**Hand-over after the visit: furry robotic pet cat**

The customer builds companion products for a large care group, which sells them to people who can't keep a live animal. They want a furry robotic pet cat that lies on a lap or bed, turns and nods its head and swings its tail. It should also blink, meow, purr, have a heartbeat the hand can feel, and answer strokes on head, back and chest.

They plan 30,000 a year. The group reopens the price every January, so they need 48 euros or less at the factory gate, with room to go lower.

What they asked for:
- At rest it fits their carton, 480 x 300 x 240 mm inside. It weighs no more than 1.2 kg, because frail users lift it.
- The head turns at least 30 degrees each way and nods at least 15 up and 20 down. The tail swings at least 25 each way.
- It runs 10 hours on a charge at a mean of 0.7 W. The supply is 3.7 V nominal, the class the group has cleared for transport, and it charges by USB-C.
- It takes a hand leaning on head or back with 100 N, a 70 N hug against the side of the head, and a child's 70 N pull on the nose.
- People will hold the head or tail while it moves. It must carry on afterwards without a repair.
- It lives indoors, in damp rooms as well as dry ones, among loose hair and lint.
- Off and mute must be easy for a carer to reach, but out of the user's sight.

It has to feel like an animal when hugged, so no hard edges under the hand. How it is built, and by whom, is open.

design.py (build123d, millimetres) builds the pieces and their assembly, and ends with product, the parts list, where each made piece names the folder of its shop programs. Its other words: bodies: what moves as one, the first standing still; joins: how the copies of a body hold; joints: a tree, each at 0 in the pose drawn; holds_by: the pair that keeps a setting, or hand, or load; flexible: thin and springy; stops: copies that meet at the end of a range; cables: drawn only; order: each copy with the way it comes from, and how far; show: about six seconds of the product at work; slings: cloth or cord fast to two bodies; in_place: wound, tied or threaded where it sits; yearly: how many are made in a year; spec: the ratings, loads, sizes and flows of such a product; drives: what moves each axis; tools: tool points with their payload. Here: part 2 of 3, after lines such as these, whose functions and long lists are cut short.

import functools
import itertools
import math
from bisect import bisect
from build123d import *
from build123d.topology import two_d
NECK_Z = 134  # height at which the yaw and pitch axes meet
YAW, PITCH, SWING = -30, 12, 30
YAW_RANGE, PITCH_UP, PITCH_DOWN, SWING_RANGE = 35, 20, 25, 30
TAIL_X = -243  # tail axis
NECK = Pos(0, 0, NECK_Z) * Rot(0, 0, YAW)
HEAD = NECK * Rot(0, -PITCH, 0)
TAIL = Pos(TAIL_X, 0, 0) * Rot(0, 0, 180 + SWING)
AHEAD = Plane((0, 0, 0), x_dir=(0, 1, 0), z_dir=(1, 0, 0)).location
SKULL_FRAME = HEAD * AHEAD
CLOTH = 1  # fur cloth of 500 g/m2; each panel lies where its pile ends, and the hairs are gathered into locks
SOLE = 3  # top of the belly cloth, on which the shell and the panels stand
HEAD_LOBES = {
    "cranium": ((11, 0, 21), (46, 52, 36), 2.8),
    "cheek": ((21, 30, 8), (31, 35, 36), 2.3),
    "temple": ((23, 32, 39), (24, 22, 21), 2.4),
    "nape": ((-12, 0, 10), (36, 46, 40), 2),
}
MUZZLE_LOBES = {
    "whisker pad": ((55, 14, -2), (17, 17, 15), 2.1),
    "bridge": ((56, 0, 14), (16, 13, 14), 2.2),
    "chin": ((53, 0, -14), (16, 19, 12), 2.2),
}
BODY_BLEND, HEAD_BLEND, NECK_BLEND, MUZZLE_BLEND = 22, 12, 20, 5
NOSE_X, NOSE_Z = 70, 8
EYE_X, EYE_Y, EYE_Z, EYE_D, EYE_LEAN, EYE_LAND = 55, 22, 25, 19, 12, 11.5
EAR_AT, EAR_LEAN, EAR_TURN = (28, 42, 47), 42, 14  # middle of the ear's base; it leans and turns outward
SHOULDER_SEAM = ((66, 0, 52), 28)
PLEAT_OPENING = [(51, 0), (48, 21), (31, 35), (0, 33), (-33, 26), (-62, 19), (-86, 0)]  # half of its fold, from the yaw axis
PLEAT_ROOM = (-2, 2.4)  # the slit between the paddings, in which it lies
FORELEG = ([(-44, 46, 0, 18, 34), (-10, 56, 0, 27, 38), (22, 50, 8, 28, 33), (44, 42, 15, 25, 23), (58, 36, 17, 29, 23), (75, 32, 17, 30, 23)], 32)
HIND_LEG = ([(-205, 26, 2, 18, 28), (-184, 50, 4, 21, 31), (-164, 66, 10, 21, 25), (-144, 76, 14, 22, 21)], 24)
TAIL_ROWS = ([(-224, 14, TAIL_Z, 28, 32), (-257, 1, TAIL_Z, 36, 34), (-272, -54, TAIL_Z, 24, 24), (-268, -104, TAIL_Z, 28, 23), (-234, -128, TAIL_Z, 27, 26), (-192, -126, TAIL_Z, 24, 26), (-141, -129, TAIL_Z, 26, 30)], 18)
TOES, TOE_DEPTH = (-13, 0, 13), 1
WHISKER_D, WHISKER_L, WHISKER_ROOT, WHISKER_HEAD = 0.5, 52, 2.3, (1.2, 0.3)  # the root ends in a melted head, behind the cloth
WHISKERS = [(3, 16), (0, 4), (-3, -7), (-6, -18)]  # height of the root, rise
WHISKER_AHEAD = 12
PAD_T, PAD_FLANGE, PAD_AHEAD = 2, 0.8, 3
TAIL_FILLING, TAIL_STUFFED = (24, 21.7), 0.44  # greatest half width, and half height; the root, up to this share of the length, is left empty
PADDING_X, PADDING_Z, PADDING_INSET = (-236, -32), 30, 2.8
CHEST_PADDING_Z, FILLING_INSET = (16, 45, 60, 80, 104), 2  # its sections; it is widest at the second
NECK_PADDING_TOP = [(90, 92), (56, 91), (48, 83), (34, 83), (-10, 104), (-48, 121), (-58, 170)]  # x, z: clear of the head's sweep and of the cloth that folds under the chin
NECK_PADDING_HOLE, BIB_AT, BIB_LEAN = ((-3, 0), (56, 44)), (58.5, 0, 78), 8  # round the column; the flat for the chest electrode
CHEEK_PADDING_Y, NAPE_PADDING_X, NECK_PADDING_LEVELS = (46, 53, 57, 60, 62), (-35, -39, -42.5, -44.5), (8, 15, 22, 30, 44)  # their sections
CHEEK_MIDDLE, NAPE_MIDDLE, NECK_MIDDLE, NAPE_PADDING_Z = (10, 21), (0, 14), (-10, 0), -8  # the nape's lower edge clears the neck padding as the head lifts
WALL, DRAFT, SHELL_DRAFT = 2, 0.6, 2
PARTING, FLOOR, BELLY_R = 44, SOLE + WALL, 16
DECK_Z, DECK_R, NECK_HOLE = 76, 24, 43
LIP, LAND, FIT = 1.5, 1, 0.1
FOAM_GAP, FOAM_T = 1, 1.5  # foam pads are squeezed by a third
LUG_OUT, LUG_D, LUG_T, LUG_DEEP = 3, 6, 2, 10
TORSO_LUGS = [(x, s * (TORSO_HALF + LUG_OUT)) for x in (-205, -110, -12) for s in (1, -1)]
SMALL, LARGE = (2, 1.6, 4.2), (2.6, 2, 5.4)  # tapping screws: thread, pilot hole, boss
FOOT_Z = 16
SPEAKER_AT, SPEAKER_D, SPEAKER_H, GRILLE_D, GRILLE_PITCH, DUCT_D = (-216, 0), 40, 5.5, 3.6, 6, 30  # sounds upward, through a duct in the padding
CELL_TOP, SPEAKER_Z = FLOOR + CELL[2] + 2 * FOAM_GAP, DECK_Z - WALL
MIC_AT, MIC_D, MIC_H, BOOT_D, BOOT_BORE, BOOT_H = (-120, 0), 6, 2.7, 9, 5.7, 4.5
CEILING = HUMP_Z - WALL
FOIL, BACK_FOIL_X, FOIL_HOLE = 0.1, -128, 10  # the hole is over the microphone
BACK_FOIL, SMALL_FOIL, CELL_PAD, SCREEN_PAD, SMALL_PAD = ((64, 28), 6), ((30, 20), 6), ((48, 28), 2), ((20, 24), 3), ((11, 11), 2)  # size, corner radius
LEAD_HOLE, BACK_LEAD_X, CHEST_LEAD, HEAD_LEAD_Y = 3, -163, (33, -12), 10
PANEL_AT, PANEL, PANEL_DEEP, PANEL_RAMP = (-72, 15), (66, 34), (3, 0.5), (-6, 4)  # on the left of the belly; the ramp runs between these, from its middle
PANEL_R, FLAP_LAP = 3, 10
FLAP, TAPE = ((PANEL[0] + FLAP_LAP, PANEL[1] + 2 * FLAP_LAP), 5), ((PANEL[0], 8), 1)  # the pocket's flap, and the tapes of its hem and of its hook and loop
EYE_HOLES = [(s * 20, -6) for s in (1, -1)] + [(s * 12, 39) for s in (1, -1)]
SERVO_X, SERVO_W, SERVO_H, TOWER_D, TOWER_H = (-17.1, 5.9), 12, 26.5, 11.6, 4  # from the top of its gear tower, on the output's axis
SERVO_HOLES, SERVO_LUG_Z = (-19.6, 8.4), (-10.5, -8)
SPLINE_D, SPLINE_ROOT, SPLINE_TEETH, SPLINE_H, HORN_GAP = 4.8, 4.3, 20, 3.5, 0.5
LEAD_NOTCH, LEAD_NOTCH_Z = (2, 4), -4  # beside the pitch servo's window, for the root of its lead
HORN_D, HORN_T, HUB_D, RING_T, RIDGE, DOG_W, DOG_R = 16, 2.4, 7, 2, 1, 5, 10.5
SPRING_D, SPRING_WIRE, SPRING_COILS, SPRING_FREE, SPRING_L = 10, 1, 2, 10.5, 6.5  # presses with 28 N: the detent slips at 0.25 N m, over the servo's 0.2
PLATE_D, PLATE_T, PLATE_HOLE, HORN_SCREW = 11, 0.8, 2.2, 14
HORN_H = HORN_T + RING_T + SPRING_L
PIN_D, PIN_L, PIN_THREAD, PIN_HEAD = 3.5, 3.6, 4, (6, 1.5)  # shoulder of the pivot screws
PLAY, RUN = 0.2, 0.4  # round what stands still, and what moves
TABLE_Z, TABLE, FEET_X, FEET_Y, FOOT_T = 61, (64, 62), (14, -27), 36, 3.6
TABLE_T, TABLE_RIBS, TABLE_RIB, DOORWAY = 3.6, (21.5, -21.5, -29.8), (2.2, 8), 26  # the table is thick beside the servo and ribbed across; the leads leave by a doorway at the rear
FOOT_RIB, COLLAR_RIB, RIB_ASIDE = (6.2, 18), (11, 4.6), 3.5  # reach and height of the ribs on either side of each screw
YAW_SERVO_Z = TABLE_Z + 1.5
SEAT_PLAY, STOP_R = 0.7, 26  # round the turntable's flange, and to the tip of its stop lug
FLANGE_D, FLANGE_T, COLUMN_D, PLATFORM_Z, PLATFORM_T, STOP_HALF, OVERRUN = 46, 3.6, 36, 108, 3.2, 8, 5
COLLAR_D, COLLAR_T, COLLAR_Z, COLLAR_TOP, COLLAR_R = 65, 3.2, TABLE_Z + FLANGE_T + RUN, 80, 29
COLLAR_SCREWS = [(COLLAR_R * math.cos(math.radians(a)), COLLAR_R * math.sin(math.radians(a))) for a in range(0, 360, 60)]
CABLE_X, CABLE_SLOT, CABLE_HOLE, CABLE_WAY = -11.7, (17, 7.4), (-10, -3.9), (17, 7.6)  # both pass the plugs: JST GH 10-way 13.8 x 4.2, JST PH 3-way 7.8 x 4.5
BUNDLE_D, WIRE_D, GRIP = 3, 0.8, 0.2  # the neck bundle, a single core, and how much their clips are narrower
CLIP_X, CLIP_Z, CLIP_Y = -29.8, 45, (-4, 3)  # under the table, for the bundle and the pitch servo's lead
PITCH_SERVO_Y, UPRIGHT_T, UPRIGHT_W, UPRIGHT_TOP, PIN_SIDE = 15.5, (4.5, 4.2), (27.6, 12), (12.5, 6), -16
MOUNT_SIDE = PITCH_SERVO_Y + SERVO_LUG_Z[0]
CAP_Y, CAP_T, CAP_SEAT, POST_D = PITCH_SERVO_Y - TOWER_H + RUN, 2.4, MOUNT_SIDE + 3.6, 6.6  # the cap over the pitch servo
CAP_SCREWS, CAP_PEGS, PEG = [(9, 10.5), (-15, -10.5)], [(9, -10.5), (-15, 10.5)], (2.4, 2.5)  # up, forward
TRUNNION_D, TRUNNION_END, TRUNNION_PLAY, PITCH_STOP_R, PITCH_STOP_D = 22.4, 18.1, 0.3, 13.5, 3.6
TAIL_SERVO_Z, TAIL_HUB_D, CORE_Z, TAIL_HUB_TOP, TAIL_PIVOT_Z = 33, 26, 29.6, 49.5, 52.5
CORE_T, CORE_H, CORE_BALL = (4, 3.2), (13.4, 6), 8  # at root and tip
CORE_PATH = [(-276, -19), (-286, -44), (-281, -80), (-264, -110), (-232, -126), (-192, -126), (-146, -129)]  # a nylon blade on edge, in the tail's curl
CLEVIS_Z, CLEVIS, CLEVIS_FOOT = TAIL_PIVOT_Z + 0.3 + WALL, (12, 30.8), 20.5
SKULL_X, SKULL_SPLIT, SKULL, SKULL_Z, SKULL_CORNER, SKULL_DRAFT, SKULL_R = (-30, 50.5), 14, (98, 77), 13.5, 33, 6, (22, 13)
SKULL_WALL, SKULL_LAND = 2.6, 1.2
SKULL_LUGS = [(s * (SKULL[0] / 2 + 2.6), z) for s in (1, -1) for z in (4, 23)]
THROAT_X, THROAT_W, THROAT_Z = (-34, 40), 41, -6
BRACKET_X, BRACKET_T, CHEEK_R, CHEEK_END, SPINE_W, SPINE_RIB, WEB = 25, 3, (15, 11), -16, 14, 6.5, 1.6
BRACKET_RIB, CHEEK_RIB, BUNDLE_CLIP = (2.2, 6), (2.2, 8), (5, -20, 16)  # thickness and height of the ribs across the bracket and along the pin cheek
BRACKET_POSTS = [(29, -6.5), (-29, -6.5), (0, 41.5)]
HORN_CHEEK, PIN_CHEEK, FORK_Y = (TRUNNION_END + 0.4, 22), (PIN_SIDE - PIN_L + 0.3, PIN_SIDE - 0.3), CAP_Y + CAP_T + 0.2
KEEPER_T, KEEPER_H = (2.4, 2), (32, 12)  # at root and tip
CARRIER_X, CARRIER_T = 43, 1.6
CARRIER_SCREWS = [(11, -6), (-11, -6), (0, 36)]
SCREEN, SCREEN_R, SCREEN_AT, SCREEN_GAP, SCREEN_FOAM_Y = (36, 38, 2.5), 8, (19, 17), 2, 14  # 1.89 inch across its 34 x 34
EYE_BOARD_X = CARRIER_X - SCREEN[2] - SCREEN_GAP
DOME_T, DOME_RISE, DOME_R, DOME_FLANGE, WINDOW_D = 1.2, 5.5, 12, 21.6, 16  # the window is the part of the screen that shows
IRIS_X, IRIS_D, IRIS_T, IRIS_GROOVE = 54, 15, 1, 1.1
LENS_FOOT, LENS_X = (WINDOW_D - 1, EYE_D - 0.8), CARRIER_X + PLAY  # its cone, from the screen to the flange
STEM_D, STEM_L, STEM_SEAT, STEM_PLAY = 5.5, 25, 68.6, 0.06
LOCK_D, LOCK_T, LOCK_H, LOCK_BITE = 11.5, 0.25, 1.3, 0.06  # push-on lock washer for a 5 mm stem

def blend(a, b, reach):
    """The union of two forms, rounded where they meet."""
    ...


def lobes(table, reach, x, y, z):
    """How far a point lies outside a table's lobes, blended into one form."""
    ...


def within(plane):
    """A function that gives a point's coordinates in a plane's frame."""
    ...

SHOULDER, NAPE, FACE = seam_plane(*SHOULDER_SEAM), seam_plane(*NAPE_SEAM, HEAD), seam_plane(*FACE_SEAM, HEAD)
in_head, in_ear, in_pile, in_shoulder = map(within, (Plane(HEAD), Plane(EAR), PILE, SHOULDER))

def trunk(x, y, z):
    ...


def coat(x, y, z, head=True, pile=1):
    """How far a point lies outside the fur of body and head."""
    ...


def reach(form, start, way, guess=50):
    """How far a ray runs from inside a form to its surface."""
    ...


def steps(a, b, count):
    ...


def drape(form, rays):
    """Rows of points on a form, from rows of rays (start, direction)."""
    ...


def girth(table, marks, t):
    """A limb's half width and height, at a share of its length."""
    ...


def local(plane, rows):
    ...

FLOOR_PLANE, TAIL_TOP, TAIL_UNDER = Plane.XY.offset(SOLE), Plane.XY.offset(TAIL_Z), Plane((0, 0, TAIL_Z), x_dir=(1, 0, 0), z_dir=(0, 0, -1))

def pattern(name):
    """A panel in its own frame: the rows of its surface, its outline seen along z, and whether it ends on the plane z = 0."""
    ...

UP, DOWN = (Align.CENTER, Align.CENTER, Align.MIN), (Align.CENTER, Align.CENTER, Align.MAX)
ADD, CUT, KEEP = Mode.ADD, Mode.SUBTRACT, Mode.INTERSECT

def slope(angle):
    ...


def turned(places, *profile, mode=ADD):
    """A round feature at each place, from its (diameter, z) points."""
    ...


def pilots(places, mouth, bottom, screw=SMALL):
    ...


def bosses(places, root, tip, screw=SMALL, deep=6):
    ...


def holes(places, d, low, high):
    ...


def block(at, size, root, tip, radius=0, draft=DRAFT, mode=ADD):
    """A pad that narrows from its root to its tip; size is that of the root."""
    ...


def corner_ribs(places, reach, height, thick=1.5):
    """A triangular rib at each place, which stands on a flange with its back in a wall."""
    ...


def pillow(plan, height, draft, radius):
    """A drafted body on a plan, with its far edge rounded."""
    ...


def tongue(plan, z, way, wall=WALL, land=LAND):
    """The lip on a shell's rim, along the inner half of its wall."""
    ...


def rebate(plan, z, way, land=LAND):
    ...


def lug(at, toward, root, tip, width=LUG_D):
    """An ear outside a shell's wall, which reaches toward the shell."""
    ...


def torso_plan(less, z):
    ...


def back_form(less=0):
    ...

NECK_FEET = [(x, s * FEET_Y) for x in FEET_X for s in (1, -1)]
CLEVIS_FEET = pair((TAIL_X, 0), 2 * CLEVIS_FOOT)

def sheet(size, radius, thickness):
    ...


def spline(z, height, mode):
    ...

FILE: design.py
def ridges(z, inner, outer, mode):
    """Two V-ridges in line, hanging from z."""
    with BuildSketch(Plane.XZ) as vee:
        Polygon((-RIDGE - 0.3, z), (-0.3, z - RIDGE), (0.3, z - RIDGE), (RIDGE + 0.3, z), align=None)
    for way in (1, -1):
        extrude(Pos(0, way * inner) * vee.sketch, outer - inner, dir=(0, way, 0), mode=mode)


def make_detent_horn():
    with BuildPart() as horn:
        turned([(0, 0)], (HORN_D - 0.6, 0), (HORN_D, 0.3), (HORN_D, HORN_T), (HUB_D, HORN_T), (HUB_D - PLAY, HORN_H - 0.3), (HUB_D - 0.8, HORN_H))
        ridges(HORN_T, HUB_D / 2 + 0.5, HORN_D / 2 + 1, CUT)
        spline(0, SPLINE_H - HORN_GAP, CUT)
        turned([(0, 0)], (SPLINE_D + 0.3, 0), (SPLINE_ROOT - 0.1, 0.4), mode=CUT)
        holes([(0, 0)], 2.3, 0, HORN_H)
    return horn.part


def make_detent_ring():
    with BuildPart() as ring:
        Cylinder(HORN_D / 2 - PLAY, RING_T, align=UP)
        block((0, 0), (2 * DOG_R, DOG_W), 0, RING_T, 0.8, 0)
        ridges(0, HUB_D / 2 + 0.8, HORN_D / 2 - 0.5, ADD)
        turned([(0, 0)], (HUB_D + RUN + 0.5, 0), (HUB_D + RUN, 0.3), (HUB_D + RUN, RING_T), mode=CUT)
    return ring.part


def make_detent_spring():
    with BuildPart() as spring:
        Cylinder(SPRING_D / 2, SPRING_L, align=UP)
        Cylinder(SPRING_D / 2 - SPRING_WIRE, SPRING_L, align=UP, mode=CUT)
    return spring.part


def make_spring_plate():
    with BuildPart() as plate:
        Cylinder(PLATE_D / 2, PLATE_T, align=UP)
        holes([(0, 0)], PLATE_HOLE, 0, PLATE_T)
    return plate.part


def cross_recess(d, top):
    for turn in (0, 90):
        add(Pos(Z=top) * Rot(0, 0, turn) * Box(d, 0.2 * d, 0.45 * d, align=DOWN, mode=Mode.PRIVATE), mode=CUT)


def make_pivot_screw():
    """Its shoulder seats at z = 0 and is the journal."""
    (head, high), d = PIN_HEAD, SMALL[0]
    with BuildPart() as piece:
        turned([(0, 0)], (d - 0.8, -PIN_THREAD), (d, 0.4 - PIN_THREAD), (d, 0), (PIN_D, 0), (PIN_D, PIN_L), (head, PIN_L), (head, PIN_L + high / 2), (head - 2, PIN_L + high))
        cross_recess(d, PIN_L + high)
    return piece.part


def screw(d, length):
    with BuildPart() as piece:
        turned([(0, 0)], (0.2 * d, -length), (d, 0.8 * d - length), (d, 0), (1.9 * d, 0), (1.9 * d, 0.48 * d), (1.3 * d, 0.83 * d))
        cross_recess(d, 0.83 * d)
    return piece.part


def make_short_screw():
    return screw(SMALL[0], 6)


def make_long_screw():
    return screw(SMALL[0], 8)


def make_shell_screw():
    return screw(LARGE[0], 10)


def make_horn_screw():
    with BuildPart() as piece:
        turned([(0, 0)], (1.5, -HORN_SCREW), (2, 0.25 - HORN_SCREW), (2, 0), (4, 0), (4, 0.7), (2.4, 1.6))
    return piece.part


# ---------------------------------------------------------------- neck and tail drive
def tunnel(at, size, top):
    with BuildPart() as room:
        block(at, (size[0] + 4, size[1] + 2 * (top - FOOT_Z) * slope(1) - 2 * WALL), FOOT_Z, top - WALL, draft=1)
    return room.part


def neck_room():
    """Under the neck's table: walled all round against a push from the side, but for the doorway."""
    with BuildPart() as room:
        add(tunnel((0, 0), (TABLE[0] - 4 - 2 * WALL, TABLE[1]), TABLE_Z))
        block((-TABLE[0] / 2, 0), (4 * WALL, DOORWAY), FOOT_Z, TABLE_Z - WALL, draft=1)
    return room.part


def bridge(at, size, top, feet, screw, foot, room):
    """A table on walls round a room, with a foot flange on each side."""
    lean = (top - FOOT_Z) * slope(1)
    (front, y), (rear, _) = feet[0], feet[-1]
    block(((front + rear) / 2, 0), (front - rear + 9, 2 * y + 8), FOOT_Z, FOOT_Z + foot, 3, 1)
    block(at, (size[0], size[1] + 2 * lean), FOOT_Z, top, draft=1)
    add(room, mode=CUT)
    holes(feet, screw[0] + PLAY, FOOT_Z, FOOT_Z + foot)


YAW_SERVO = Pos(0, 0, YAW_SERVO_Z) * Rot(0, 0, -90)
PITCH_SERVO = NECK * Plane((0, PITCH_SERVO_Y, 0), x_dir=(0, 0, 1), z_dir=(0, 1, 0)).location
TAIL_SERVO = Pos(TAIL_X, 0, TAIL_SERVO_Z) * Rot(0, 0, 180)


def sector(radius, half, z, height, mode):
    with BuildSketch(Plane.XY.offset(z)) as fan:
        Polygon((0, 0), (radius * 2 * math.cos(math.radians(half)), -radius * 2 * math.sin(math.radians(half))), (radius * 3, 0), (radius * 2 * math.cos(math.radians(half)), radius * 2 * math.sin(math.radians(half))), align=None)
        Circle(radius, mode=KEEP)
    extrude(fan.sketch, height, mode=mode)


def make_neck_base():
    with BuildPart() as base:
        bridge((0, 0), TABLE, TABLE_Z, NECK_FEET, LARGE, FOOT_T, neck_room())
        corner_ribs([Pos(x + a * RIB_ASIDE, s * (TABLE[1] / 2 - PLAY), FOOT_Z + FOOT_T) * Rot(0, 0, s * 90) for x in FEET_X for a in (1, -1) for s in (1, -1)], *FOOT_RIB)
        turned([(0, 0)], (2 * STOP_R + PLAY, TABLE_Z), (2 * STOP_R, COLLAR_Z))
        turned([(0, 0)], (FLANGE_D + SEAT_PLAY, TABLE_Z), (FLANGE_D + SEAT_PLAY + 0.1, COLLAR_Z - 0.4), (FLANGE_D + SEAT_PLAY + 0.7, COLLAR_Z), mode=CUT)
        sector(STOP_R + SEAT_PLAY, YAW_RANGE + OVERRUN + STOP_HALF, TABLE_Z, COLLAR_Z - TABLE_Z, CUT)
        for s in (1, -1):
            block((s * 19.3, 0), (22.6, TABLE[1] - WALL), TABLE_Z - WALL, TABLE_Z - TABLE_T)
        bosses(COLLAR_SCREWS, TABLE_Z, COLLAR_Z, deep=5.5)
        bosses([(0, -x) for x in SERVO_HOLES], TABLE_Z - WALL, YAW_SERVO_Z + SERVO_LUG_Z[1], deep=6.6)
        with BuildSketch(Plane.XY.offset(TABLE_Z - TABLE_T)):
            Circle(TOWER_D / 2 + PLAY)
            with Locations((0, 6)):
                Circle(3.2)
        extrude(amount=TABLE_T, mode=CUT)
        block((CABLE_X, 0), (CABLE_SLOT[1] + PLAY, CABLE_SLOT[0] + PLAY), TABLE_Z - TABLE_T, TABLE_Z, 2, 1, CUT)
        for x in TABLE_RIBS:
            block((x, 0), (TABLE_RIB[0], TABLE[1] - WALL), TABLE_Z - WALL, TABLE_Z - WALL - TABLE_RIB[1])
        block((CLIP_X, sum(CLIP_Y) / 2), (TABLE_RIB[0] - PLAY, 17), TABLE_Z - WALL, CLIP_Z - 3)
        for y, wide in zip(CLIP_Y, (BUNDLE_D, 3 * WIRE_D)):
            block((CLIP_X, y), (2 * WALL, wide - GRIP + 0.1), CLIP_Z - 3, CLIP_Z + wide / 2, mode=CUT)
    return base.part


def upright(side):
    """An arm of the yoke, square on its outer face and drafted on the others: 1 carries the servo, -1 the pivot screw."""
    face, top = MOUNT_SIDE if side > 0 else PIN_SIDE, NECK_Z + UPRIGHT_TOP[side < 0]
    with BuildPart() as arm:
        for z in (PLATFORM_Z, top):
            more = (top - z) * slope(DRAFT)
            with BuildSketch(Plane.XY.offset(z)):
                with Locations((0, face)):
                    Rectangle(UPRIGHT_W[side < 0] + 2 * more, UPRIGHT_T[side < 0] + more, align=(Align.CENTER, Align.MAX if side > 0 else Align.MIN))
        loft(ruled=True)
    return arm.part


def make_turntable():
    """A hollow column with a thrust flange, slots for the detent's dogs, and the pitch yoke."""
    top = COLUMN_D - 2 * (PLATFORM_Z - TABLE_Z) * slope(DRAFT)
    with BuildPart() as table:
        turned([(0, 0)], (FLANGE_D - 0.6, TABLE_Z), (FLANGE_D, TABLE_Z + 0.3), (FLANGE_D, TABLE_Z + FLANGE_T), (COLUMN_D, TABLE_Z + FLANGE_T), (top, PLATFORM_Z - 0.5), (top - 1, PLATFORM_Z))
        sector(STOP_R, STOP_HALF, TABLE_Z, FLANGE_T, ADD)
        turned([(0, 0)], (COLUMN_D - 2 * WALL, TABLE_Z), (top - 2 * WALL, PLATFORM_Z - PLATFORM_T), mode=CUT)
        for x, y in itertools.product((1, -1), repeat=2):
            block((x * (DOG_W / 2 + RUN / 2 + 0.75), y * 12.4), (2.2, 8.8), PLATFORM_Z - PLATFORM_T, YAW_SERVO_Z + HORN_GAP + HORN_T - 0.4)
        add([upright(1), upright(-1)])
        web = SERVO_W / 2 + RUN + 1.3  # ties the arms together ahead of the servo
        block((web, (PIN_SIDE + MOUNT_SIDE) / 2 - 0.5), (2.6, MOUNT_SIDE - PIN_SIDE - 5), PLATFORM_Z, NECK_Z + UPRIGHT_TOP[1])
        block((web - 1.3, PIN_SIDE + 3), (5.2, 2.8), PLATFORM_Z, NECK_Z + UPRIGHT_TOP[1])
        block((CABLE_HOLE[0] + 4.5, CABLE_HOLE[1]), CABLE_WAY, PLATFORM_Z - PLATFORM_T, PLATFORM_Z, 3, mode=CUT)
        with BuildSketch(Plane.XZ.offset(-MOUNT_SIDE)):
            with Locations((0, NECK_Z + sum(SERVO_X) / 2)):
                Rectangle(SERVO_W + 2 * PLAY, SERVO_X[1] - SERVO_X[0] + 2 * PLAY)
            with Locations((-SERVO_W / 2 - PLAY, NECK_Z + LEAD_NOTCH_Z)):
                Rectangle(2 * LEAD_NOTCH[0], LEAD_NOTCH[1])
        extrude(amount=UPRIGHT_T[0] + 0.5, taper=1, mode=CUT)
        on_mount = lambda places: [Pos(ahead, MOUNT_SIDE, NECK_Z + up) * Rot(-90, 0, 0) for up, ahead in places]
        pilots(on_mount([(x, 0) for x in SERVO_HOLES] + CAP_SCREWS), 0, -UPRIGHT_T[0] - 0.5)
        turned(on_mount(CAP_PEGS), (PEG[0] + 0.7, 0), (PEG[0] + 0.15, -0.3), (PEG[0] + 0.05, -UPRIGHT_T[0] - 0.5), mode=CUT)
        pilots([Pos(0, PIN_SIDE, NECK_Z) * Rot(90, 0, 0)], 0, -UPRIGHT_T[1] - 0.5)
    return table.part


CAP = NECK * Plane((0, 0, 0), x_dir=(0, 0, 1), z_dir=(0, 1, 0)).location
PITCH_MIDDLE, PITCH_HALF = (PITCH_UP - PITCH_DOWN) / 2, (PITCH_UP + PITCH_DOWN) / 2 + OVERRUN


def make_pitch_cap():
    """Stands on the yoke over the pitch servo. Its hollow trunnion carries the left of the head, and its lug ends the nod."""
    top, posts = CAP_Y + CAP_T, CAP_SCREWS + CAP_PEGS
    lug_at = Rot(0, 0, 90 - PITCH_MIDDLE) * Pos(PITCH_STOP_R - 1.5, 0)
    with BuildPart() as cap:
        block(((posts[0][0] + posts[1][0]) / 2, 0), (posts[0][0] - posts[1][0] + POST_D + PLAY, 2 * posts[0][1] + POST_D + PLAY), CAP_Y, top, POST_D / 2)
        turned([(0, 0)], (TRUNNION_D + 0.06, CAP_Y), (TRUNNION_D, TRUNNION_END - 0.4), (TRUNNION_D - 0.8, TRUNNION_END))
        with BuildSketch(Plane.XY.offset(CAP_Y)):
            with Locations(lug_at):
                SlotCenterToCenter(3, PITCH_STOP_D)
        extrude(amount=TRUNNION_END - CAP_Y, taper=DRAFT)
        turned(posts, (POST_D - PLAY, CAP_Y), (POST_D - 2 * PLAY, MOUNT_SIDE))
        turned(CAP_PEGS, (PEG[0], MOUNT_SIDE), (PEG[0], MOUNT_SIDE - PEG[1] + 0.4), (PEG[0] - 0.8, MOUNT_SIDE - PEG[1]))
        turned([(0, 0)], (TRUNNION_D - 2 * WALL - PLAY, CAP_Y), (TRUNNION_D - 2 * WALL, TRUNNION_END), mode=CUT)
        turned(posts, (4.1, CAP_SEAT), (4.3, top), mode=CUT)
        holes(CAP_SCREWS, SMALL[0] + PLAY, MOUNT_SIDE, CAP_SEAT)
    return cap.part

def make_collar():
    """Holds the turntable down, is its upper bearing and keeps fibres out."""
    bore = COLUMN_D + SEAT_PLAY
    with BuildPart() as collar:
        turned([(0, 0)], (COLLAR_D, COLLAR_Z), (COLLAR_D - PLAY, COLLAR_Z + COLLAR_T), (bore + 2 * WALL + 1, COLLAR_Z + COLLAR_T), (bore + 2 * WALL - 0.5, COLLAR_TOP - 0.6), (bore + 2, COLLAR_TOP))
        corner_ribs([Rot(0, 0, math.degrees(math.atan2(y, x))) * Pos(bore / 2 + 1, a * RIB_ASIDE, COLLAR_Z + COLLAR_T) for x, y in COLLAR_SCREWS for a in (1, -1)], *COLLAR_RIB)
        turned([(0, 0)], (bore + 0.8, COLLAR_Z), (bore, COLLAR_Z + 0.4), (bore - 0.28, COLLAR_TOP), mode=CUT)
        holes(COLLAR_SCREWS, SMALL[0] + PLAY, COLLAR_Z, COLLAR_Z + COLLAR_T)
    return collar.part


def tail_hub(z):
    """Diameter of the tail core's drafted hub."""
    return TAIL_HUB_D - 2 * (z - CORE_Z) * slope(DRAFT)


def bell(more, low, high):
    with BuildPart() as cone:
        turned([(TAIL_X, 0)], (tail_hub(low) + more, low), (tail_hub(high) + more, high))
    return cone.part


def tail_window():
    """The blade swings in it, and its edges end the swing."""
    edge, half = math.radians(SWING_RANGE + OVERRUN), CORE_T[0] / 2
    corner = (TAIL_X - TAIL_HUB_D * math.cos(edge) + half * math.sin(edge), TAIL_HUB_D * math.sin(edge) + half * math.cos(edge))
    with BuildPart() as window:
        with BuildSketch(Plane.XY.offset(CORE_Z)):
            Polygon((TAIL_X + half / math.sin(edge), 0), corner, (corner[0], -corner[1]), align=None)
        extrude(amount=CORE_H[0] + 1, taper=DRAFT)
    return window.part


def make_tail_clevis():
    """A bell on two legs, in which the tail's hub runs."""
    with BuildPart() as clevis:
        bridge((TAIL_X, 0), CLEVIS, CLEVIS_Z, CLEVIS_FEET, SMALL, WALL, tunnel((TAIL_X, 0), CLEVIS, CLEVIS_Z))
        add(bell(RUN + 2 * WALL + 0.6, CORE_Z, CLEVIS_Z))
        add(bell(RUN, CORE_Z, CLEVIS_Z - WALL), mode=CUT)
        turned([(TAIL_X, 0)], (TAIL_HUB_D + RUN + 0.8, CORE_Z), (TAIL_HUB_D, CORE_Z + 0.6), mode=CUT)
        add(tail_window(), mode=CUT)
        top = TAIL_PIVOT_Z + PIN_L - PLAY
        turned([(TAIL_X, 0)], (PIN_HEAD[0] + 1.4, CLEVIS_Z), (PIN_HEAD[0] + 1, top))
        turned([(TAIL_X, 0)], (PIN_D + RUN + 0.6, top), (PIN_D + RUN, top - 0.3), (PIN_D + RUN, CLEVIS_Z - WALL), mode=CUT)
    return clevis.part


def core_line():
    """The middle of the blade's lower edge, in the tail's frame."""
    inside = within(Plane(TAIL))
    return Edge.make_spline([(TAIL_HUB_D / 2 - WALL, 0, CORE_Z)] + [inside(x, y, CORE_Z) for x, y in CORE_PATH], tangents=[(1, 0, 0), inside(TAIL_X + 1, 0, 0)], scale=False)


def make_tail_core():
    """A hub over the detent, with slots for its dogs, and a blade that is stiff in height and bends sideways."""
    line, ceiling = core_line(), TAIL_HUB_TOP - WALL
    with BuildPart() as core:
        for t in steps(0, 1, 30):
            half, high = ((root + (tip - root) * t * t) / k for (root, tip), k in ((CORE_T, 2), (CORE_H, 1)))
            side = [(half, -1), (half - high * slope(2 * DRAFT), high - 0.6), (half - 0.9, high)]
            with BuildSketch(Plane(line @ t, x_dir=Vector(0, 0, 1).cross(line % t), z_dir=line % t)):
                Polygon(*side, *[(-x, y) for x, y in side[::-1]], align=None)
        loft()
        split(bisect_by=Plane.XY.offset(CORE_Z))
        tip, top = tuple(line @ 1)[:2], CORE_Z + CORE_H[1] + 1
        turned([tip], (CORE_BALL, CORE_Z), (CORE_BALL - PLAY, top - 1), (CORE_BALL - 2, top))
        turned([tip], (3, CORE_Z), (3.4, top), mode=CUT)
        turned([(0, 0)], (TAIL_HUB_D, CORE_Z), (tail_hub(TAIL_HUB_TOP - 0.6), TAIL_HUB_TOP - 0.6), (tail_hub(TAIL_HUB_TOP) - 1.2, TAIL_HUB_TOP), (6, TAIL_HUB_TOP), (5.8, TAIL_PIVOT_Z))
        turned([(0, 0)], (TAIL_HUB_D - 2 * WALL + 1, CORE_Z), (TAIL_HUB_D - 2 * WALL + PLAY, CORE_Z + 0.4), (tail_hub(ceiling) - 2 * WALL + PLAY, ceiling), mode=CUT)
        for x, y in itertools.product((1, -1), repeat=2):
            block((x * (DOG_R - 1), y * (DOG_W / 2 + RUN / 2 + 0.9)), (3.4, 2), ceiling, TAIL_SERVO_Z + HORN_GAP + HORN_T - 0.4)
        pilots([(0, 0)], TAIL_PIVOT_Z, ceiling)
    return core.part


# ---------------------------------------------------------------- head; these pieces lie with x to the cat's left, y to the crown and z to the nose
EYES = [(EYE_Y, EYE_Z), (-EYE_Y, EYE_Z)]
FACE_IN, NOSE_AT = SKULL_X[1] - SKULL_WALL, (0, NOSE_Z + 1)


def skull_plan(less, z):
    with BuildSketch(Plane.XY.offset(z)) as plan:
        with Locations((0, SKULL_Z)):
            RectangleRounded(SKULL[0] - 2 * less, SKULL[1] - 2 * less, SKULL_CORNER - less)
    return plan.sketch.face()


def skull_form(front, less=0):
    return pillow(skull_plan(less, SKULL_SPLIT), SKULL_X[front] - SKULL_SPLIT + (-less if front else less), SKULL_DRAFT, SKULL_R[front] - less)


def throat(front):
    """The opening under the skull in which the neck swings."""
    with BuildPart() as opening:
        block((0, THROAT_Z - 20), (THROAT_W + 2, 40), SKULL_SPLIT + (-LIP - 1 if front else 1), THROAT_X[front], 3, 1)
    return opening.part


def stem(x):
    """Diameter of the nose's taper stem."""
    return STEM_D + 2 * (x - STEM_SEAT) * slope(DRAFT)


def eye_bores():
    with BuildPart() as bores:
        turned(EYES, (DOME_FLANGE + 0.6, FACE_IN - 1.5), (DOME_FLANGE + 0.4, FACE_IN), (EYE_D + 0.8, FACE_IN), (EYE_D + 0.3, FACE_IN + 0.3), (EYE_D + 0.1, EYE_X + 3))
    return bores.part


def bracket_posts():
    """The posts that carry the head, each webbed to the skull's wall."""
    tip = BRACKET_X + BRACKET_T
    with BuildPart() as posts:
        bosses(BRACKET_POSTS, FACE_IN + 1, tip)
        for y, z in BRACKET_POSTS:
            block((y, z + math.copysign(9.4, z)), (WEB + 0.3, 16), FACE_IN + 1, tip + 1)
            if y:
                block((y + math.copysign(9.4, y), z), (16, WEB + 0.3), FACE_IN + 1, tip + 1)
        add(skull_form(True, SKULL_WALL / 2), mode=KEEP)
    return posts.part


def make_face_shell():
    with BuildPart() as shell:
        add(skull_form(True))
        for y, z in SKULL_LUGS:
            lug((y, z), 180 if y > 0 else 0, SKULL_SPLIT, SKULL_SPLIT + 6, 4.6)
        for y, z in EYES:  # a rim on which the cloth is glued
            with BuildPart(mode=Mode.PRIVATE) as rim:
                turned([(y, z)], (EYE_D + 3.6, FACE_IN - 0.5), (EYE_D + 3.2, EYE_X + 3))
                split(bisect_by=Plane((y, z, EYE_X - CLOTH), z_dir=(math.copysign(slope(EYE_LEAN), y), 0, 1)), keep=Keep.BOTTOM)
            add(rim.part)
        turned([NOSE_AT], (STEM_D + 3.8, SKULL_X[1]), (STEM_D + 3.3, STEM_SEAT))
        add(skull_form(True, SKULL_WALL), mode=CUT)
        tongue(skull_plan, SKULL_SPLIT, -1, SKULL_WALL, SKULL_LAND)
        add(throat(True), mode=CUT)
        pilots(SKULL_LUGS, SKULL_SPLIT, SKULL_SPLIT + 5)
        add(bracket_posts())
        turned([NOSE_AT], (LOCK_D + 3, FACE_IN), (LOCK_D + 2.8, FACE_IN - 1.2))  # a nest for the nose's lock washer
        turned([NOSE_AT], (LOCK_D + PLAY, FACE_IN), (LOCK_D + 0.7, FACE_IN - 1.2), mode=CUT)
        add(eye_bores(), mode=CUT)
        turned([NOSE_AT], (STEM_D + 0.6, STEM_SEAT), (stem(STEM_SEAT - 0.4) + STEM_PLAY, STEM_SEAT - 0.4), (stem(FACE_IN) + STEM_PLAY, FACE_IN), mode=CUT)
        bosses(CARRIER_SCREWS, FACE_IN + 0.5, CARRIER_X + CARRIER_T, deep=5)
    return shell.part


def crown_notch():
    """The way in for the head electrode's lead, open at the rim."""
    with BuildPart() as notch:
        block((HEAD_LEAD_Y, SKULL_Z + SKULL[1] / 2 - 1), (LEAD_HOLE, 8), SKULL_SPLIT + 1, SKULL_SPLIT - LIP - 2, draft=3)
    return notch.part


def fork_keeper():
    """A rib that closes the horn cheek's fork behind the trunnion. It widens toward the skull's wall."""
    with BuildPart() as rib:
        for x, thick, high in ((SKULL_X[0], KEEPER_T[0], KEEPER_H[0]), (-(TRUNNION_D + TRUNNION_PLAY) / 2, KEEPER_T[1], KEEPER_H[1])):
            with BuildSketch(Plane.XY.offset(x)):
                with Locations(((FORK_Y + TRUNNION_END) / 2, THROAT_Z + 1 + (x - SKULL_X[0]) * slope(DRAFT))):
                    Rectangle(thick, high, align=(Align.CENTER, Align.MIN))
        loft(ruled=True)
        add(skull_form(False, SKULL_WALL / 2), mode=KEEP)
    return rib.part


def make_rear_skull():
    with BuildPart() as shell:
        add(skull_form(False))
        for y, z in SKULL_LUGS:
            lug((y, z), 180 if y > 0 else 0, SKULL_SPLIT, SKULL_SPLIT - LUG_T, 5)
        add(skull_form(False, SKULL_WALL), mode=CUT)
        rebate(skull_plan, SKULL_SPLIT, -1, SKULL_LAND)
        add(throat(False), mode=CUT)
        holes(SKULL_LUGS, SMALL[0] + PLAY, SKULL_SPLIT - LUG_T, SKULL_SPLIT)
        add(crown_notch(), mode=CUT)
        add(fork_keeper())
    return shell.part


def make_screen_carrier():
    with BuildPart() as carrier:
        with BuildSketch(Plane.XY.offset(CARRIER_X)):
            add(skull_plan(SKULL_WALL + 6.6, 0))
            with Locations(*EYE_HOLES):
                Circle(SMALL[2] / 2 + 0.4)
            for y, z in BRACKET_POSTS:  # room for the posts and their webs
                with Locations((y + math.copysign(7, y) * bool(y), z + math.copysign(7.1, z))):
                    RectangleRounded(20 if y else 6, 20, 2, mode=CUT)
        extrude(amount=CARRIER_T)
        turned(EYES, (DOME_FLANGE, CARRIER_X), (DOME_FLANGE - PLAY, FACE_IN - DOME_T))  # these bear on the domes' flanges
        turned(EYES, (WINDOW_D, CARRIER_X), (WINDOW_D + PLAY, CARRIER_X + 0.8), (EYE_D - PLAY, FACE_IN - DOME_T), mode=CUT)
        turned([NOSE_AT], (LOCK_D - PLAY, CARRIER_X + CARRIER_T), (LOCK_D - 2 * PLAY, FACE_IN - LOCK_T))  # backs the lock washer as the nose is pushed in
        turned([NOSE_AT], (LOCK_D - 3, CARRIER_X + CARRIER_T), (LOCK_D - 2.6, FACE_IN), mode=CUT)
        holes(CARRIER_SCREWS, SMALL[0] + PLAY, CARRIER_X, CARRIER_X + CARRIER_T)
        bosses(EYE_HOLES, CARRIER_X, EYE_BOARD_X, deep=5.2)
        for s in (1, -1):  # ribs round the screens
            block((s * (SCREEN_AT[0] + SCREEN[0] / 2 + 0.7), SCREEN_AT[1]), (1.2, 12), CARRIER_X, CARRIER_X - SCREEN[2], draft=2)
            block((s * (SCREEN_AT[0] - 3.4), SCREEN_AT[1] - SCREEN[1] / 2 - 0.7), (4, 1.2), CARRIER_X, CARRIER_X - SCREEN[2], draft=2)
            block((s * (SCREEN_AT[0] + 1), SCREEN_AT[1] + SCREEN[1] / 2 + 0.7), (6, 1.2), CARRIER_X, CARRIER_X - SCREEN[2], draft=2)
        block((0, SCREEN_AT[1]), (2 * SCREEN_AT[0] - SCREEN[0] - PLAY, 16), CARRIER_X, CARRIER_X - SCREEN[2], draft=2)
    return carrier.part


def cheek(side, inner=None):
    """An arm of the head bracket, square on its outer face and drafted on the inner: 1 takes the horn, -1 the pivot screw."""
    (face, outer), half = HORN_CHEEK if side > 0 else PIN_CHEEK[::-1], CHEEK_R[side < 0]
    with BuildPart() as arm:
        with BuildSketch(Plane.YZ.offset(outer)):
            Polygon((-half - 0.4, BRACKET_X), (-half, -7), (-6, CHEEK_END), (6, CHEEK_END), (half, -7), (half + 0.4, BRACKET_X), align=None)
        extrude(amount=10, dir=(-side, 0, 0))
        split(bisect_by=Plane((inner or face, 0, 11), z_dir=(side, 0, slope(DRAFT))))
    return arm.part


def fork():
    """Two rails inside the horn cheek. They slide on over the trunnion from the front, and the cap's lug swings between them."""
    seat, gap = (TRUNNION_D + TRUNNION_PLAY) / 2, PITCH_STOP_R * math.sin(math.radians(PITCH_HALF)) + PITCH_STOP_D / 2
    with BuildPart() as rails:
        add(cheek(1, FORK_Y))
        with BuildSketch(Plane.YZ.offset(FORK_Y - 1)):
            Circle(seat)
            for low, high, half in ((CHEEK_END, 0, seat), (0, BRACKET_X, gap + 0.1)):
                more = (high - low) * slope(DRAFT)
                Polygon((-half - more * (low < 0), low), (half + more * (low < 0), low), (half - more * (low == 0), high), (-half + more * (low == 0), high), align=None)
        extrude(amount=10, mode=CUT)
    return rails.part


def rail_pockets():
    """Core the rails out from the outside."""
    with BuildPart() as pockets:
        with BuildSketch(Plane.YZ.offset(HORN_CHEEK[1])):
            with Locations(*[(s * (CHEEK_R[0] - 3.3), BRACKET_X - 7.5) for s in (1, -1)]):
                RectangleRounded(3.2, 12, 1)
        extrude(amount=FORK_Y + 2.4 - HORN_CHEEK[1], taper=1)
    return pockets.part


def spline_groove():
    """Lets the pitch servo's spline into the cheek from the rear."""
    with BuildPart() as groove:
        block((HORN_CHEEK[0], 0), (2 * (PITCH_SERVO_Y + SPLINE_H + RUN - HORN_CHEEK[0]), DOG_W + RUN), CHEEK_END, -DOG_R)
    return groove.part


def make_head_bracket():
    front, half, (clip_x, clip_y, clip_z) = BRACKET_X + BRACKET_T, CHEEK_R[1] + 1, BUNDLE_CLIP
    with BuildPart() as bracket:
        with BuildSketch(Plane.XY.offset(BRACKET_X)):
            RectangleRounded(2 * BRACKET_POSTS[0][0] + 8, 2 * half, 4)
            with Locations((0, BRACKET_POSTS[2][1] / 2)):
                RectangleRounded(SPINE_W, BRACKET_POSTS[2][1] + 7, 5)
            with Locations(((FORK_Y + HORN_CHEEK[1]) / 2, 0)):
                RectangleRounded(HORN_CHEEK[1] - FORK_Y + 1.6, 2 * CHEEK_R[0] + 1.6, 1)
        extrude(amount=BRACKET_T)
        for s in (1, -1):
            block((s * (SPINE_W - WEB - 1) / 2, 17), (WEB, 38), BRACKET_X, BRACKET_X - SPINE_RIB)
        for k in (-1, 0, 1):
            block((0, k * (half - 1.5)), (2 * BRACKET_POSTS[0][0] - 7, BRACKET_RIB[0]), front, front + BRACKET_RIB[1])
        add([cheek(1), fork(), cheek(-1)])
        add(rail_pockets(), mode=CUT)
        for y, end in ((CHEEK_R[1] - 1.1, -6), (0, 4), (1.1 - CHEEK_R[1], -6)):  # ribs along the pin cheek, which takes a push toward the left
            for x, thick, start in ((PIN_CHEEK[0], CHEEK_RIB[0], end), (PIN_CHEEK[0] - CHEEK_RIB[1], CHEEK_RIB[0] - 0.3, BRACKET_X - 6)):
                with BuildSketch(Plane.YZ.offset(x)):
                    with Locations((y, start)):
                        Rectangle(thick, BRACKET_X - start, align=(Align.CENTER, Align.MIN))
            loft(ruled=True)
        with BuildSketch(Plane.XY.offset(clip_x)):  # a clip that takes the pull off the bundle's plug
            with Locations((clip_y, clip_z - 1)):
                Rectangle(7, 10)
            with Locations((clip_y, clip_z)):
                Rectangle(4, BUNDLE_D - GRIP, align=(Align.MAX, Align.CENTER), mode=CUT)
                Circle((BUNDLE_D - GRIP) / 2, mode=CUT)
        extrude(amount=1.2, both=True)
        holes(BRACKET_POSTS, SMALL[0] + PLAY, BRACKET_X, front)
        turned([Rot(0, 90, 0)], (HORN_D + RUN - 0.1, HORN_CHEEK[0] - 0.2), (HORN_D + RUN, HORN_CHEEK[1] - 0.4), (HORN_D + 1, HORN_CHEEK[1]), mode=CUT)
        with BuildSketch(Plane.YZ.offset(HORN_CHEEK[1])):
            Rectangle(DOG_W + RUN + 0.1, 2 * (DOG_R + RUN))
        extrude(amount=HORN_CHEEK[0] - HORN_CHEEK[1], taper=DRAFT, mode=CUT)
        add(spline_groove(), mode=CUT)
        turned([Rot(0, 90, 0)], (PIN_D + RUN + 0.6, PIN_CHEEK[0]), (PIN_D + RUN, PIN_CHEEK[0] + 0.3), (PIN_D + RUN, PIN_CHEEK[1]), mode=CUT)
    return bracket.part


def dome_depth(d):
    """How far the dome has fallen from its top at a diameter."""
    return DOME_R - math.sqrt(DOME_R**2 - d**2 / 4)


def make_eye_dome():
    r, back, top = EYE_D / 2, FACE_IN - DOME_T, EYE_X + DOME_RISE
    with BuildPart() as lens:
        with BuildSketch(Plane.XZ):
            with BuildLine():
                side = Polyline((0, top), (0, LENS_X), (LENS_FOOT[0] / 2, LENS_X), (LENS_FOOT[1] / 2, back), (DOME_FLANGE / 2, back), (DOME_FLANGE / 2, FACE_IN), (r, FACE_IN), (r, top - dome_depth(EYE_D)))
                TangentArc(side @ 0, side @ 1, tangent=(1, 0))
            make_face()
        revolve(axis=Axis.Z)
        with BuildSketch(Plane.XY.offset(IRIS_X)):
            Circle(EYE_D)
            Circle(IRIS_D / 2, mode=CUT)
        extrude(amount=IRIS_GROOVE, mode=CUT)
    return lens.part


def make_iris_ring():
    """The iris's rim, stretched over the dome into its groove. It is translucent, and glows and dims with the screen."""
    with BuildPart() as ring:
        Cylinder((EYE_D - PLAY) / 2, IRIS_T, align=UP)
        holes([(0, 0)], IRIS_D, 0, IRIS_T)
    return ring.part


def make_lock_washer():
    """Its six teeth lean away from z = 0, and bite the stem that is pushed through them."""
    bore = stem(FACE_IN - LOCK_H) - LOCK_BITE
    with BuildPart() as washer:
        with BuildSketch(Plane.XZ):
            Polygon((LOCK_D / 2, 0), (LOCK_D / 2, LOCK_T), (4.2, LOCK_T), (bore / 2, LOCK_H), (bore / 2, LOCK_H - 0.3), (4.1, 0), align=None)
        revolve(axis=Axis.Z)
        with PolarLocations(0, 3):
            Box(8, 0.8, LOCK_H, align=UP, mode=CUT)
    return washer.part


def make_eye_screen():
    return sheet(SCREEN[:2], SCREEN_R, SCREEN[2])


def make_screen_foam():
    return sheet(*SCREEN_PAD, SCREEN_GAP * FOAM_T / FOAM_GAP)


def make_nose():
    outline = [(0, 5.4), (4, 5), (6.2, 2.6), (4.6, -0.6), (2.4, -3.4), (0, -6.4)]
    with BuildPart() as nose:
        for z, size in ((0, 1), (1.6, 0.95), (3, 0.76), (3.8, 0.45)):
            with BuildSketch(Plane.XY.offset(z)):
                with BuildLine():
                    Spline([(x * size, y * size) for x, y in outline + [(-x, y) for x, y in outline[-2:0:-1]]], periodic=True)
                make_face()
        loft()
        for s in (1, -1):  # nostrils, which run out downward beside the ridge
            with BuildSketch(Plane.XY.offset(1.4)):
                with Locations((s * 3, 0)):
                    SlotCenterToCenter(2.4, 1.4, rotation=90 + s * 12)
            extrude(amount=3, taper=-10, mode=CUT)
        turned([(0, 1)], (stem(NOSE_X), 0), (stem(NOSE_X - STEM_L + 0.5), 0.5 - STEM_L), (STEM_D - 0.9, -STEM_L))
    return nose.part


def make_whisker():
    with BuildPart() as whisker:
        turned([(0, 0)], (WHISKER_HEAD[0], 0), WHISKER_HEAD, (WHISKER_D, WHISKER_HEAD[1]), (WHISKER_D, WHISKER_L))
    return whisker.part


def whisker_places():
    (x, y, z), places = MUZZLE_LOBES["whisker pad"][0], []
    for side, (height, rise) in itertools.product((1, -1), WHISKERS):
        start, out = (HEAD * Pos(x, side * y, z + height)).position, Plane(HEAD * Rot(0, 0, side * 68) * Rot(0, 90, 0)).z_dir
        root = start + out * reach(coat, tuple(start), tuple(out), 15)
        way = Plane(HEAD * Rot(0, 0, side * (90 - WHISKER_AHEAD)) * Rot(0, 90 - rise, 0)).z_dir
        places.append(Plane(root - way * WHISKER_ROOT, z_dir=way).location)
    return places


def make_muzzle_filling():
    form = lambda y, z, x: lobes(MUZZLE_LOBES, MUZZLE_BLEND, x, y, z) + CLOTH + 0.3
    ways, sizes = [(math.sin(a), math.cos(a), 0) for a in steps(0, math.tau, 24)[:-1]], None
    with BuildPart() as filling:
        for x in steps(SKULL_X[1], NOSE_X - 6, 4):
            found = [reach(form, (0, 0, max(x, 57)), way, 20) for way in ways]
            sizes = [min(a, b - 0.3) for a, b in zip(found, sizes)] if sizes else found
            with BuildSketch(Plane.XY.offset(x)):
                with BuildLine():
                    Spline([(a * r, b * r) for (a, b, _), r in zip(ways, sizes)], periodic=True)
                make_face()
        loft(ruled=True)
        turned([NOSE_AT], (STEM_D + 4.4, SKULL_X[1]), (STEM_D + 3.8, NOSE_X), mode=CUT)
    return filling.part


def head_only(x, y, z):
    return lobes(HEAD_LOBES, HEAD_BLEND, *in_head(x, y, z))


def smooth_coat(x, y, z):
    return coat(x, y, z, pile=0)


def filling_sections(form, plane, centre, levels, first=None, count=24):
    """A filling's outlines under a form, each as a level of a plane and the reaches all round a centre. They only narrow from the first on, which may be taken at another level."""
    ways, sections = [tuple(plane.x_dir * math.cos(a) + plane.y_dir * math.sin(a)) for a in steps(0, math.tau, count)[:-1]], []
    for level in levels:
        start = tuple(plane.from_local_coords((*centre, level if sections or first is None else first)))
        sizes = [reach(lambda *p: form(*p) + FILLING_INSET, start, way, 30) for way in ways]
        if sections:
            sizes = [min(a, b - abs(level - sections[-1][0]) * slope(SHELL_DRAFT)) for a, b in zip(sizes, sections[-1][1])]
        sections.append((level, sizes))
    return sections


def filling_form(sections, centre):
    """The solid through such outlines."""
    with BuildPart() as form:
        for level, sizes in sections:
            with BuildSketch(Plane.XY.offset(level)):
                with BuildLine():
                    Spline([(centre[0] + r * math.cos(a), centre[1] + r * math.sin(a)) for r, a in zip(sizes, steps(0, math.tau, len(sizes)))], periodic=True)
                make_face()
        loft(ruled=True)
    return form.part


CHEEK = Plane(HEAD * Plane((0, 0, 0), x_dir=(0, 0, 1), z_dir=(0, 1, 0)).location)
NAPE_PAD = Plane(HEAD * Rot(0, 0, 180) * AHEAD)
PLEAT = Plane((0, 0, SHOULDER_SEAM[0][2] + SHOULDER_SEAM[0][0] * slope(SHOULDER_SEAM[1])), x_dir=SHOULDER.x_dir, z_dir=SHOULDER.z_dir)
BIB = Pos(BIB_AT) * Rot(0, BIB_LEAN, 0) * AHEAD


def cheek_room():
    """The skull's side, with its lugs and their screws."""
    with BuildPart() as room:
        add([CHEEK.location.inverse() * SKULL_FRAME * skull_form(front) for front in (True, False)])
        block((SKULL_Z, SKULL_SPLIT + 1), (27, 13), CHEEK_PADDING_Y[0] - 1, SKULL_LUGS[0][0] + 3, 2, 3)
    return room.part


@functools.cache
def make_left_cheek_padding():
    with BuildPart() as padding:
        add(filling_form(filling_sections(head_only, CHEEK, CHEEK_MIDDLE, CHEEK_PADDING_Y, CHEEK_PADDING_Y[1] - 0.5), CHEEK_MIDDLE))
        add(cheek_room(), mode=CUT)
    return padding.part


def make_right_cheek_padding():
    return make_left_cheek_padding().mirror(Plane.XY)


def make_nape_padding():
    levels = [-x for x in (SKULL_X[0], *NAPE_PADDING_X)]
    form = lambda *p: -blend(-head_only(*p), in_head(*p)[2] - NAPE_PADDING_Z, HEAD_BLEND)
    return filling_form(filling_sections(form, NAPE_PAD, NAPE_MIDDLE, levels, levels[1] - 0.5), NAPE_MIDDLE)


def pleat_opening(less=0):
    """What the pleat leaves open, in the plane of the shoulder seam."""
    half = [Vector(p) - Vector(p).normalized() * less for p in PLEAT_OPENING]
    return Face(Wire([Edge.make_spline(half + [Vector(p.X, -p.Y) for p in half[-2:0:-1]], periodic=True)]))


def pleat_rim():
    form, start = lambda *p: coat(*p, head=False, pile=0) + 0.8 * CLOTH, tuple(PLEAT.from_local_coords((-20, 0)))
    ways = [PLEAT.x_dir * math.cos(a) + PLEAT.y_dir * math.sin(a) for a in steps(0, math.tau, 90)[:-1]]
    return [(p.X, p.Y) for p in local(PLEAT, drape(form, [[(start, tuple(way)) for way in ways]]))[0]]


def make_neck_pleat():
    with BuildPart() as pleat:
        with BuildSketch():
            Polygon(*pleat_rim(), align=None)
            add(pleat_opening(), mode=CUT)
        extrude(amount=CLOTH)
    return pleat.part


def neck_sweep():
    """Above the neck padding, where the head swings and the ruff folds."""
    with BuildPart() as room:
        with BuildSketch(Plane.XZ):
            Polygon(*NECK_PADDING_TOP, (NECK_PADDING_TOP[0][0], NECK_PADDING_TOP[-1][1]), align=None)
        extrude(amount=90, both=True)
        with Locations(BIB):
            Box(90, 90, 20, align=UP)
    return PLEAT.location.inverse() * room.part


def neck_ways():
    """Through the neck padding, for the column and for the chest electrode's lead."""
    with BuildPart() as ways:
        block(*NECK_PADDING_HOLE, PLEAT_ROOM[0] - 1, 50, 20)
        turned([(PLEAT.to_local_coords(Vector(*CHEST_LEAD, DECK_Z - 4)).X, CHEST_LEAD[1])], (LEAD_HOLE + 2, PLEAT_ROOM[0] - 1), (LEAD_HOLE + 1, 30))
    return ways.part


def make_neck_padding():
    """Fills bib, neck and withers, and keeps the ruff out of the skull's throat. Its foot stands in the pleat's opening."""
    low, high = PLEAT_ROOM
    with BuildPart() as padding:
        add(filling_form(filling_sections(smooth_coat, PLEAT, NECK_MIDDLE, (high, *NECK_PADDING_LEVELS), NECK_PADDING_LEVELS[0], 32), NECK_MIDDLE))
        add(Solid.make_loft([Pos(Z=z) * pleat_opening(less).outer_wire() for z, less in ((high, 1.5), (low, 2))]))
        for room in (neck_sweep(), PLEAT.location.inverse() * back_form(), neck_ways()):
            add(room, mode=CUT)
    return padding.part


def chest_room():
    """What the chest padding leaves free: the shell, and the deck round and ahead of the neck."""
    with BuildPart() as room:
        extrude(torso_plan(1, PARTING), 2 * PARTING, taper=DRAFT)
        split(bisect_by=Plane.YZ.offset(2))
        turned([(0, 0)], (NECK_HOLE + 4, PARTING), (NECK_HOLE + 2, 3 * PARTING))
        add(shell_room())
    return room.part


def make_chest_padding():
    """Fills chest, shoulders and upper arms, under the pleat."""
    below, above = (filling_sections(trunk, Plane.XY, (0, 0), levels) for levels in (CHEST_PADDING_Z[1::-1], CHEST_PADDING_Z[1:]))
    with BuildPart() as padding:
        add(filling_form(below[1:] + above, (0, 0)))
        split(bisect_by=Plane.YZ.offset(PADDING_X[1]))
        split(bisect_by=SHOULDER.offset(PLEAT_ROOM[0]), keep=Keep.BOTTOM)
        add(chest_room(), mode=CUT)
    return padding.part

def make_back_padding():
    form = lambda *p: trunk(*p) + PADDING_INSET
    with BuildPart() as padding:
        for x in steps(*PADDING_X, 10):
            arch = drape(form, [[((x, 0, PADDING_Z), (0, math.cos(a), math.sin(a))) for a in steps(0, math.pi / 2, 8)]])[0]
            half = [(min(q.Y for q in arch[: k + 1]) - 0.03 * (p.Z - PADDING_Z) * (k < 4), p.Z) for k, p in enumerate(arch)]
            with BuildSketch(Plane.YZ.offset(x)):
                with BuildLine():
                    side = Spline(half + [(-y, z) for y, z in half[-2::-1]])
                    Line(side @ 0, side @ 1)
                make_face()
        loft()
        add(padding_room(), mode=CUT)
        split(bisect_by=SHOULDER.offset(PLEAT_ROOM[0]), keep=Keep.BOTTOM)
    return padding.part


def shell_room():
    """The shell with its lugs."""
    with BuildPart() as room:
        add(back_form(-FOIL))
        extrude(torso_plan(-FOIL, PARTING), CHEST_PADDING_Z[0] - PARTING - 5)
        turned(TORSO_LUGS, (LUG_D + 7, CHEST_PADDING_Z[0] - 5), (LUG_D + 4, PARTING + 6))
    return room.part


def padding_room():
    """What the back padding leaves free: the shell, a driver's way to its screws, and the ducts of microphone and speaker."""
    with BuildPart() as room:
        add(shell_room())
        turned(TORSO_LUGS, (LUG_D + 1, PARTING + 6), (LUG_D, 150))
        turned([MIC_AT], (12, CEILING), (10, 150))
        turned([SPEAKER_AT], (DUCT_D + 2, SPEAKER_Z), (DUCT_D - 2, 150))
    return room.part


def paw(limb):
    (x0, y0, *_), (x, y, z, *_) = limb[0][-2:]
    return Pos(x, y, 0) * Rot(0, 0, math.degrees(math.atan2(y - y0, x - x0)))


def paw_places(limb):
    at, turn = paw(limb).position, paw(limb).orientation.Z
    return [Pos(at.X, s * at.Y) * Rot(0, 0, s * turn) for s in (1, -1)]


def paw_filling(limb, heel):
    (*_, z, wide, high), end, room = limb[0][-1], limb[1], CLOTH + TOE_DEPTH + 0.4
    with BuildPart() as filling:
        for x, size in [(-heel, 0.85), (0, 1)] + [((end - room) * math.sin(a), math.cos(a)) for a in (0.45, 0.85, 1.2)]:
            with BuildSketch(Plane.YZ.offset(x)):
                with Locations((0, z)):
                    Ellipse((wide - room) * size, (high - room) * size)
        loft()
        split(bisect_by=FLOOR_PLANE)
    return filling.part


def make_forepaw_filling():
    return paw_filling(FORELEG, 14)


def make_hind_paw_filling():
    return paw_filling((HIND_LEG[0][:-1] + [(*HIND_LEG[0][-1][:3], 14, HIND_LEG[0][-1][4] - 3)], HIND_LEG[1]), 6)


def core_slot():
    """Open at the top, so that the filling is pushed on to the core from below."""
    line = TAIL * core_line()
    with BuildPart() as slot:
        with BuildSketch(Plane(line @ 0, x_dir=(line % 0).cross(Vector(0, 0, -1)), z_dir=line % 0)):
            Trapezoid(CORE_T[0], 30, 92, align=(Align.CENTER, Align.MIN))
        sweep(path=line)
    return slot.part


def make_tail_filling():
    table, end = TAIL_ROWS
    spine = Edge.make_spline([row[:3] for row in table])
    marks = [spine.param_at_point(Vector(row[:3])) for row in table]
    with BuildPart() as filling:
        for t, a in [(t, 0) for t in steps(TAIL_STUFFED, 1, 7)] + [(1, 0.6), (1, 1.1)]:
            way = spine % t
            with BuildSketch(Plane(spine @ t + way * (end - 3 * CLOTH) * math.sin(a), x_dir=Vector(0, 0, 1).cross(way), z_dir=way)):
                Ellipse(min(girth(table, marks, t)[0] - CLOTH, TAIL_FILLING[0]) * math.cos(a), TAIL_FILLING[1] * math.cos(a))
        loft()
        add(core_slot(), mode=CUT)
        turned(CORE_PATH[-1:], (CORE_BALL + 1, CORE_Z - 1), (CORE_BALL + 2, CORE_Z + 27), mode=CUT)
    return filling.part


@functools.cache
def belly_outline():
    """The cat's plan where the panels stand: the body with the soles of the four legs."""
    centre = lambda a: (-110 + 100 * math.cos(a), 0, SOLE)
    body = drape(lambda *p: coat(*p, head=False), [[(centre(a), (math.cos(a) ** 3, math.sin(a), 0)) for a in steps(0, math.pi, 40)]])[0]
    with BuildSketch() as plan:
        Polygon(*[(p.X, p.Y) for p in body], *[(p.X, -p.Y) for p in body[-2:0:-1]], align=None)
        for name in ("foreleg", "hind leg"):
            rows = pattern(name)[0]
            rim = [[p + (q - p) * (p.Z / (p.Z - q.Z)) for p, q in itertools.pairwise(line) if p.Z * q.Z < 0] for line in rows + list(zip(*rows))]
            middle = sum((p for found in rim for p in found), Vector()) / sum(map(len, rim))
            edge = sorted((p for found in rim for p in found), key=lambda p: math.atan2(p.Y - middle.Y, p.X - middle.X))[::3]
            for s in (1, -1):
                Polygon(*[(p.X, s * p.Y) for p in edge[::s]], align=None)
        with Locations(PANEL_AT):
            RectangleRounded(*PANEL, PANEL_R, mode=CUT)
    return plan.sketch


def make_belly():
    with BuildPart() as belly:
        extrude(belly_outline(), CLOTH, dir=(0, 0, 1))
    return belly.part


def make_belly_flap():
    return sheet(*FLAP, CLOTH)


def make_flap_tape():
    return sheet(*TAPE, SOLE - 2 * CLOTH)


def make_paw_pad():
    """One large pad and four toe pads on a flange."""
    with BuildPart() as pad:
        with BuildSketch():
            Ellipse(19, 17.5)
        extrude(amount=-PAD_FLANGE)
        with BuildSketch(Plane.XY.offset(-PAD_FLANGE)):
            with Locations((-6, 0)):
                SlotOverall(19, 14, rotation=90)
            with PolarLocations(13.5, 4, -54, 108, endpoint=True):
                SlotOverall(9, 7)
        extrude(amount=PAD_FLANGE - PAD_T, taper=30)
    return pad.part


# ---------------------------------------------------------------- where the copies stand
FLIP = Rot(180, 0, 0)
RIGHT_EAR = Pos(EAR_AT[0], -EAR_AT[1], EAR_AT[2]) * Rot(EAR_LEAN, 0, -EAR_TURN)
CROWN = HEAD * Pos(SKULL_SPLIT, 0, SKULL_Z + SKULL[1] / 2) * Rot(0, -SKULL_DRAFT, 0) * Pos(-SMALL_FOIL[0][1] / 2 - 4, 0, 0) * Rot(0, 0, 90)
SERVOS = [YAW_SERVO, PITCH_SERVO, TAIL_SERVO]
OUTPUTS = [YAW_SERVO * Rot(0, 0, 180 + YAW), PITCH_SERVO * Rot(0, 0, 90 - PITCH), TAIL_SERVO * Rot(0, 0, SWING)]


def at(points, z, frame=Location(), turn=Location()):
    return [frame * Pos(x, y, z) * turn for x, y in points]


def on_horns(z):
    return [output * Pos(Z=HORN_GAP + z) for output in OUTPUTS]


SERVO_LUGS = [(x, 0) for x in SERVO_HOLES]
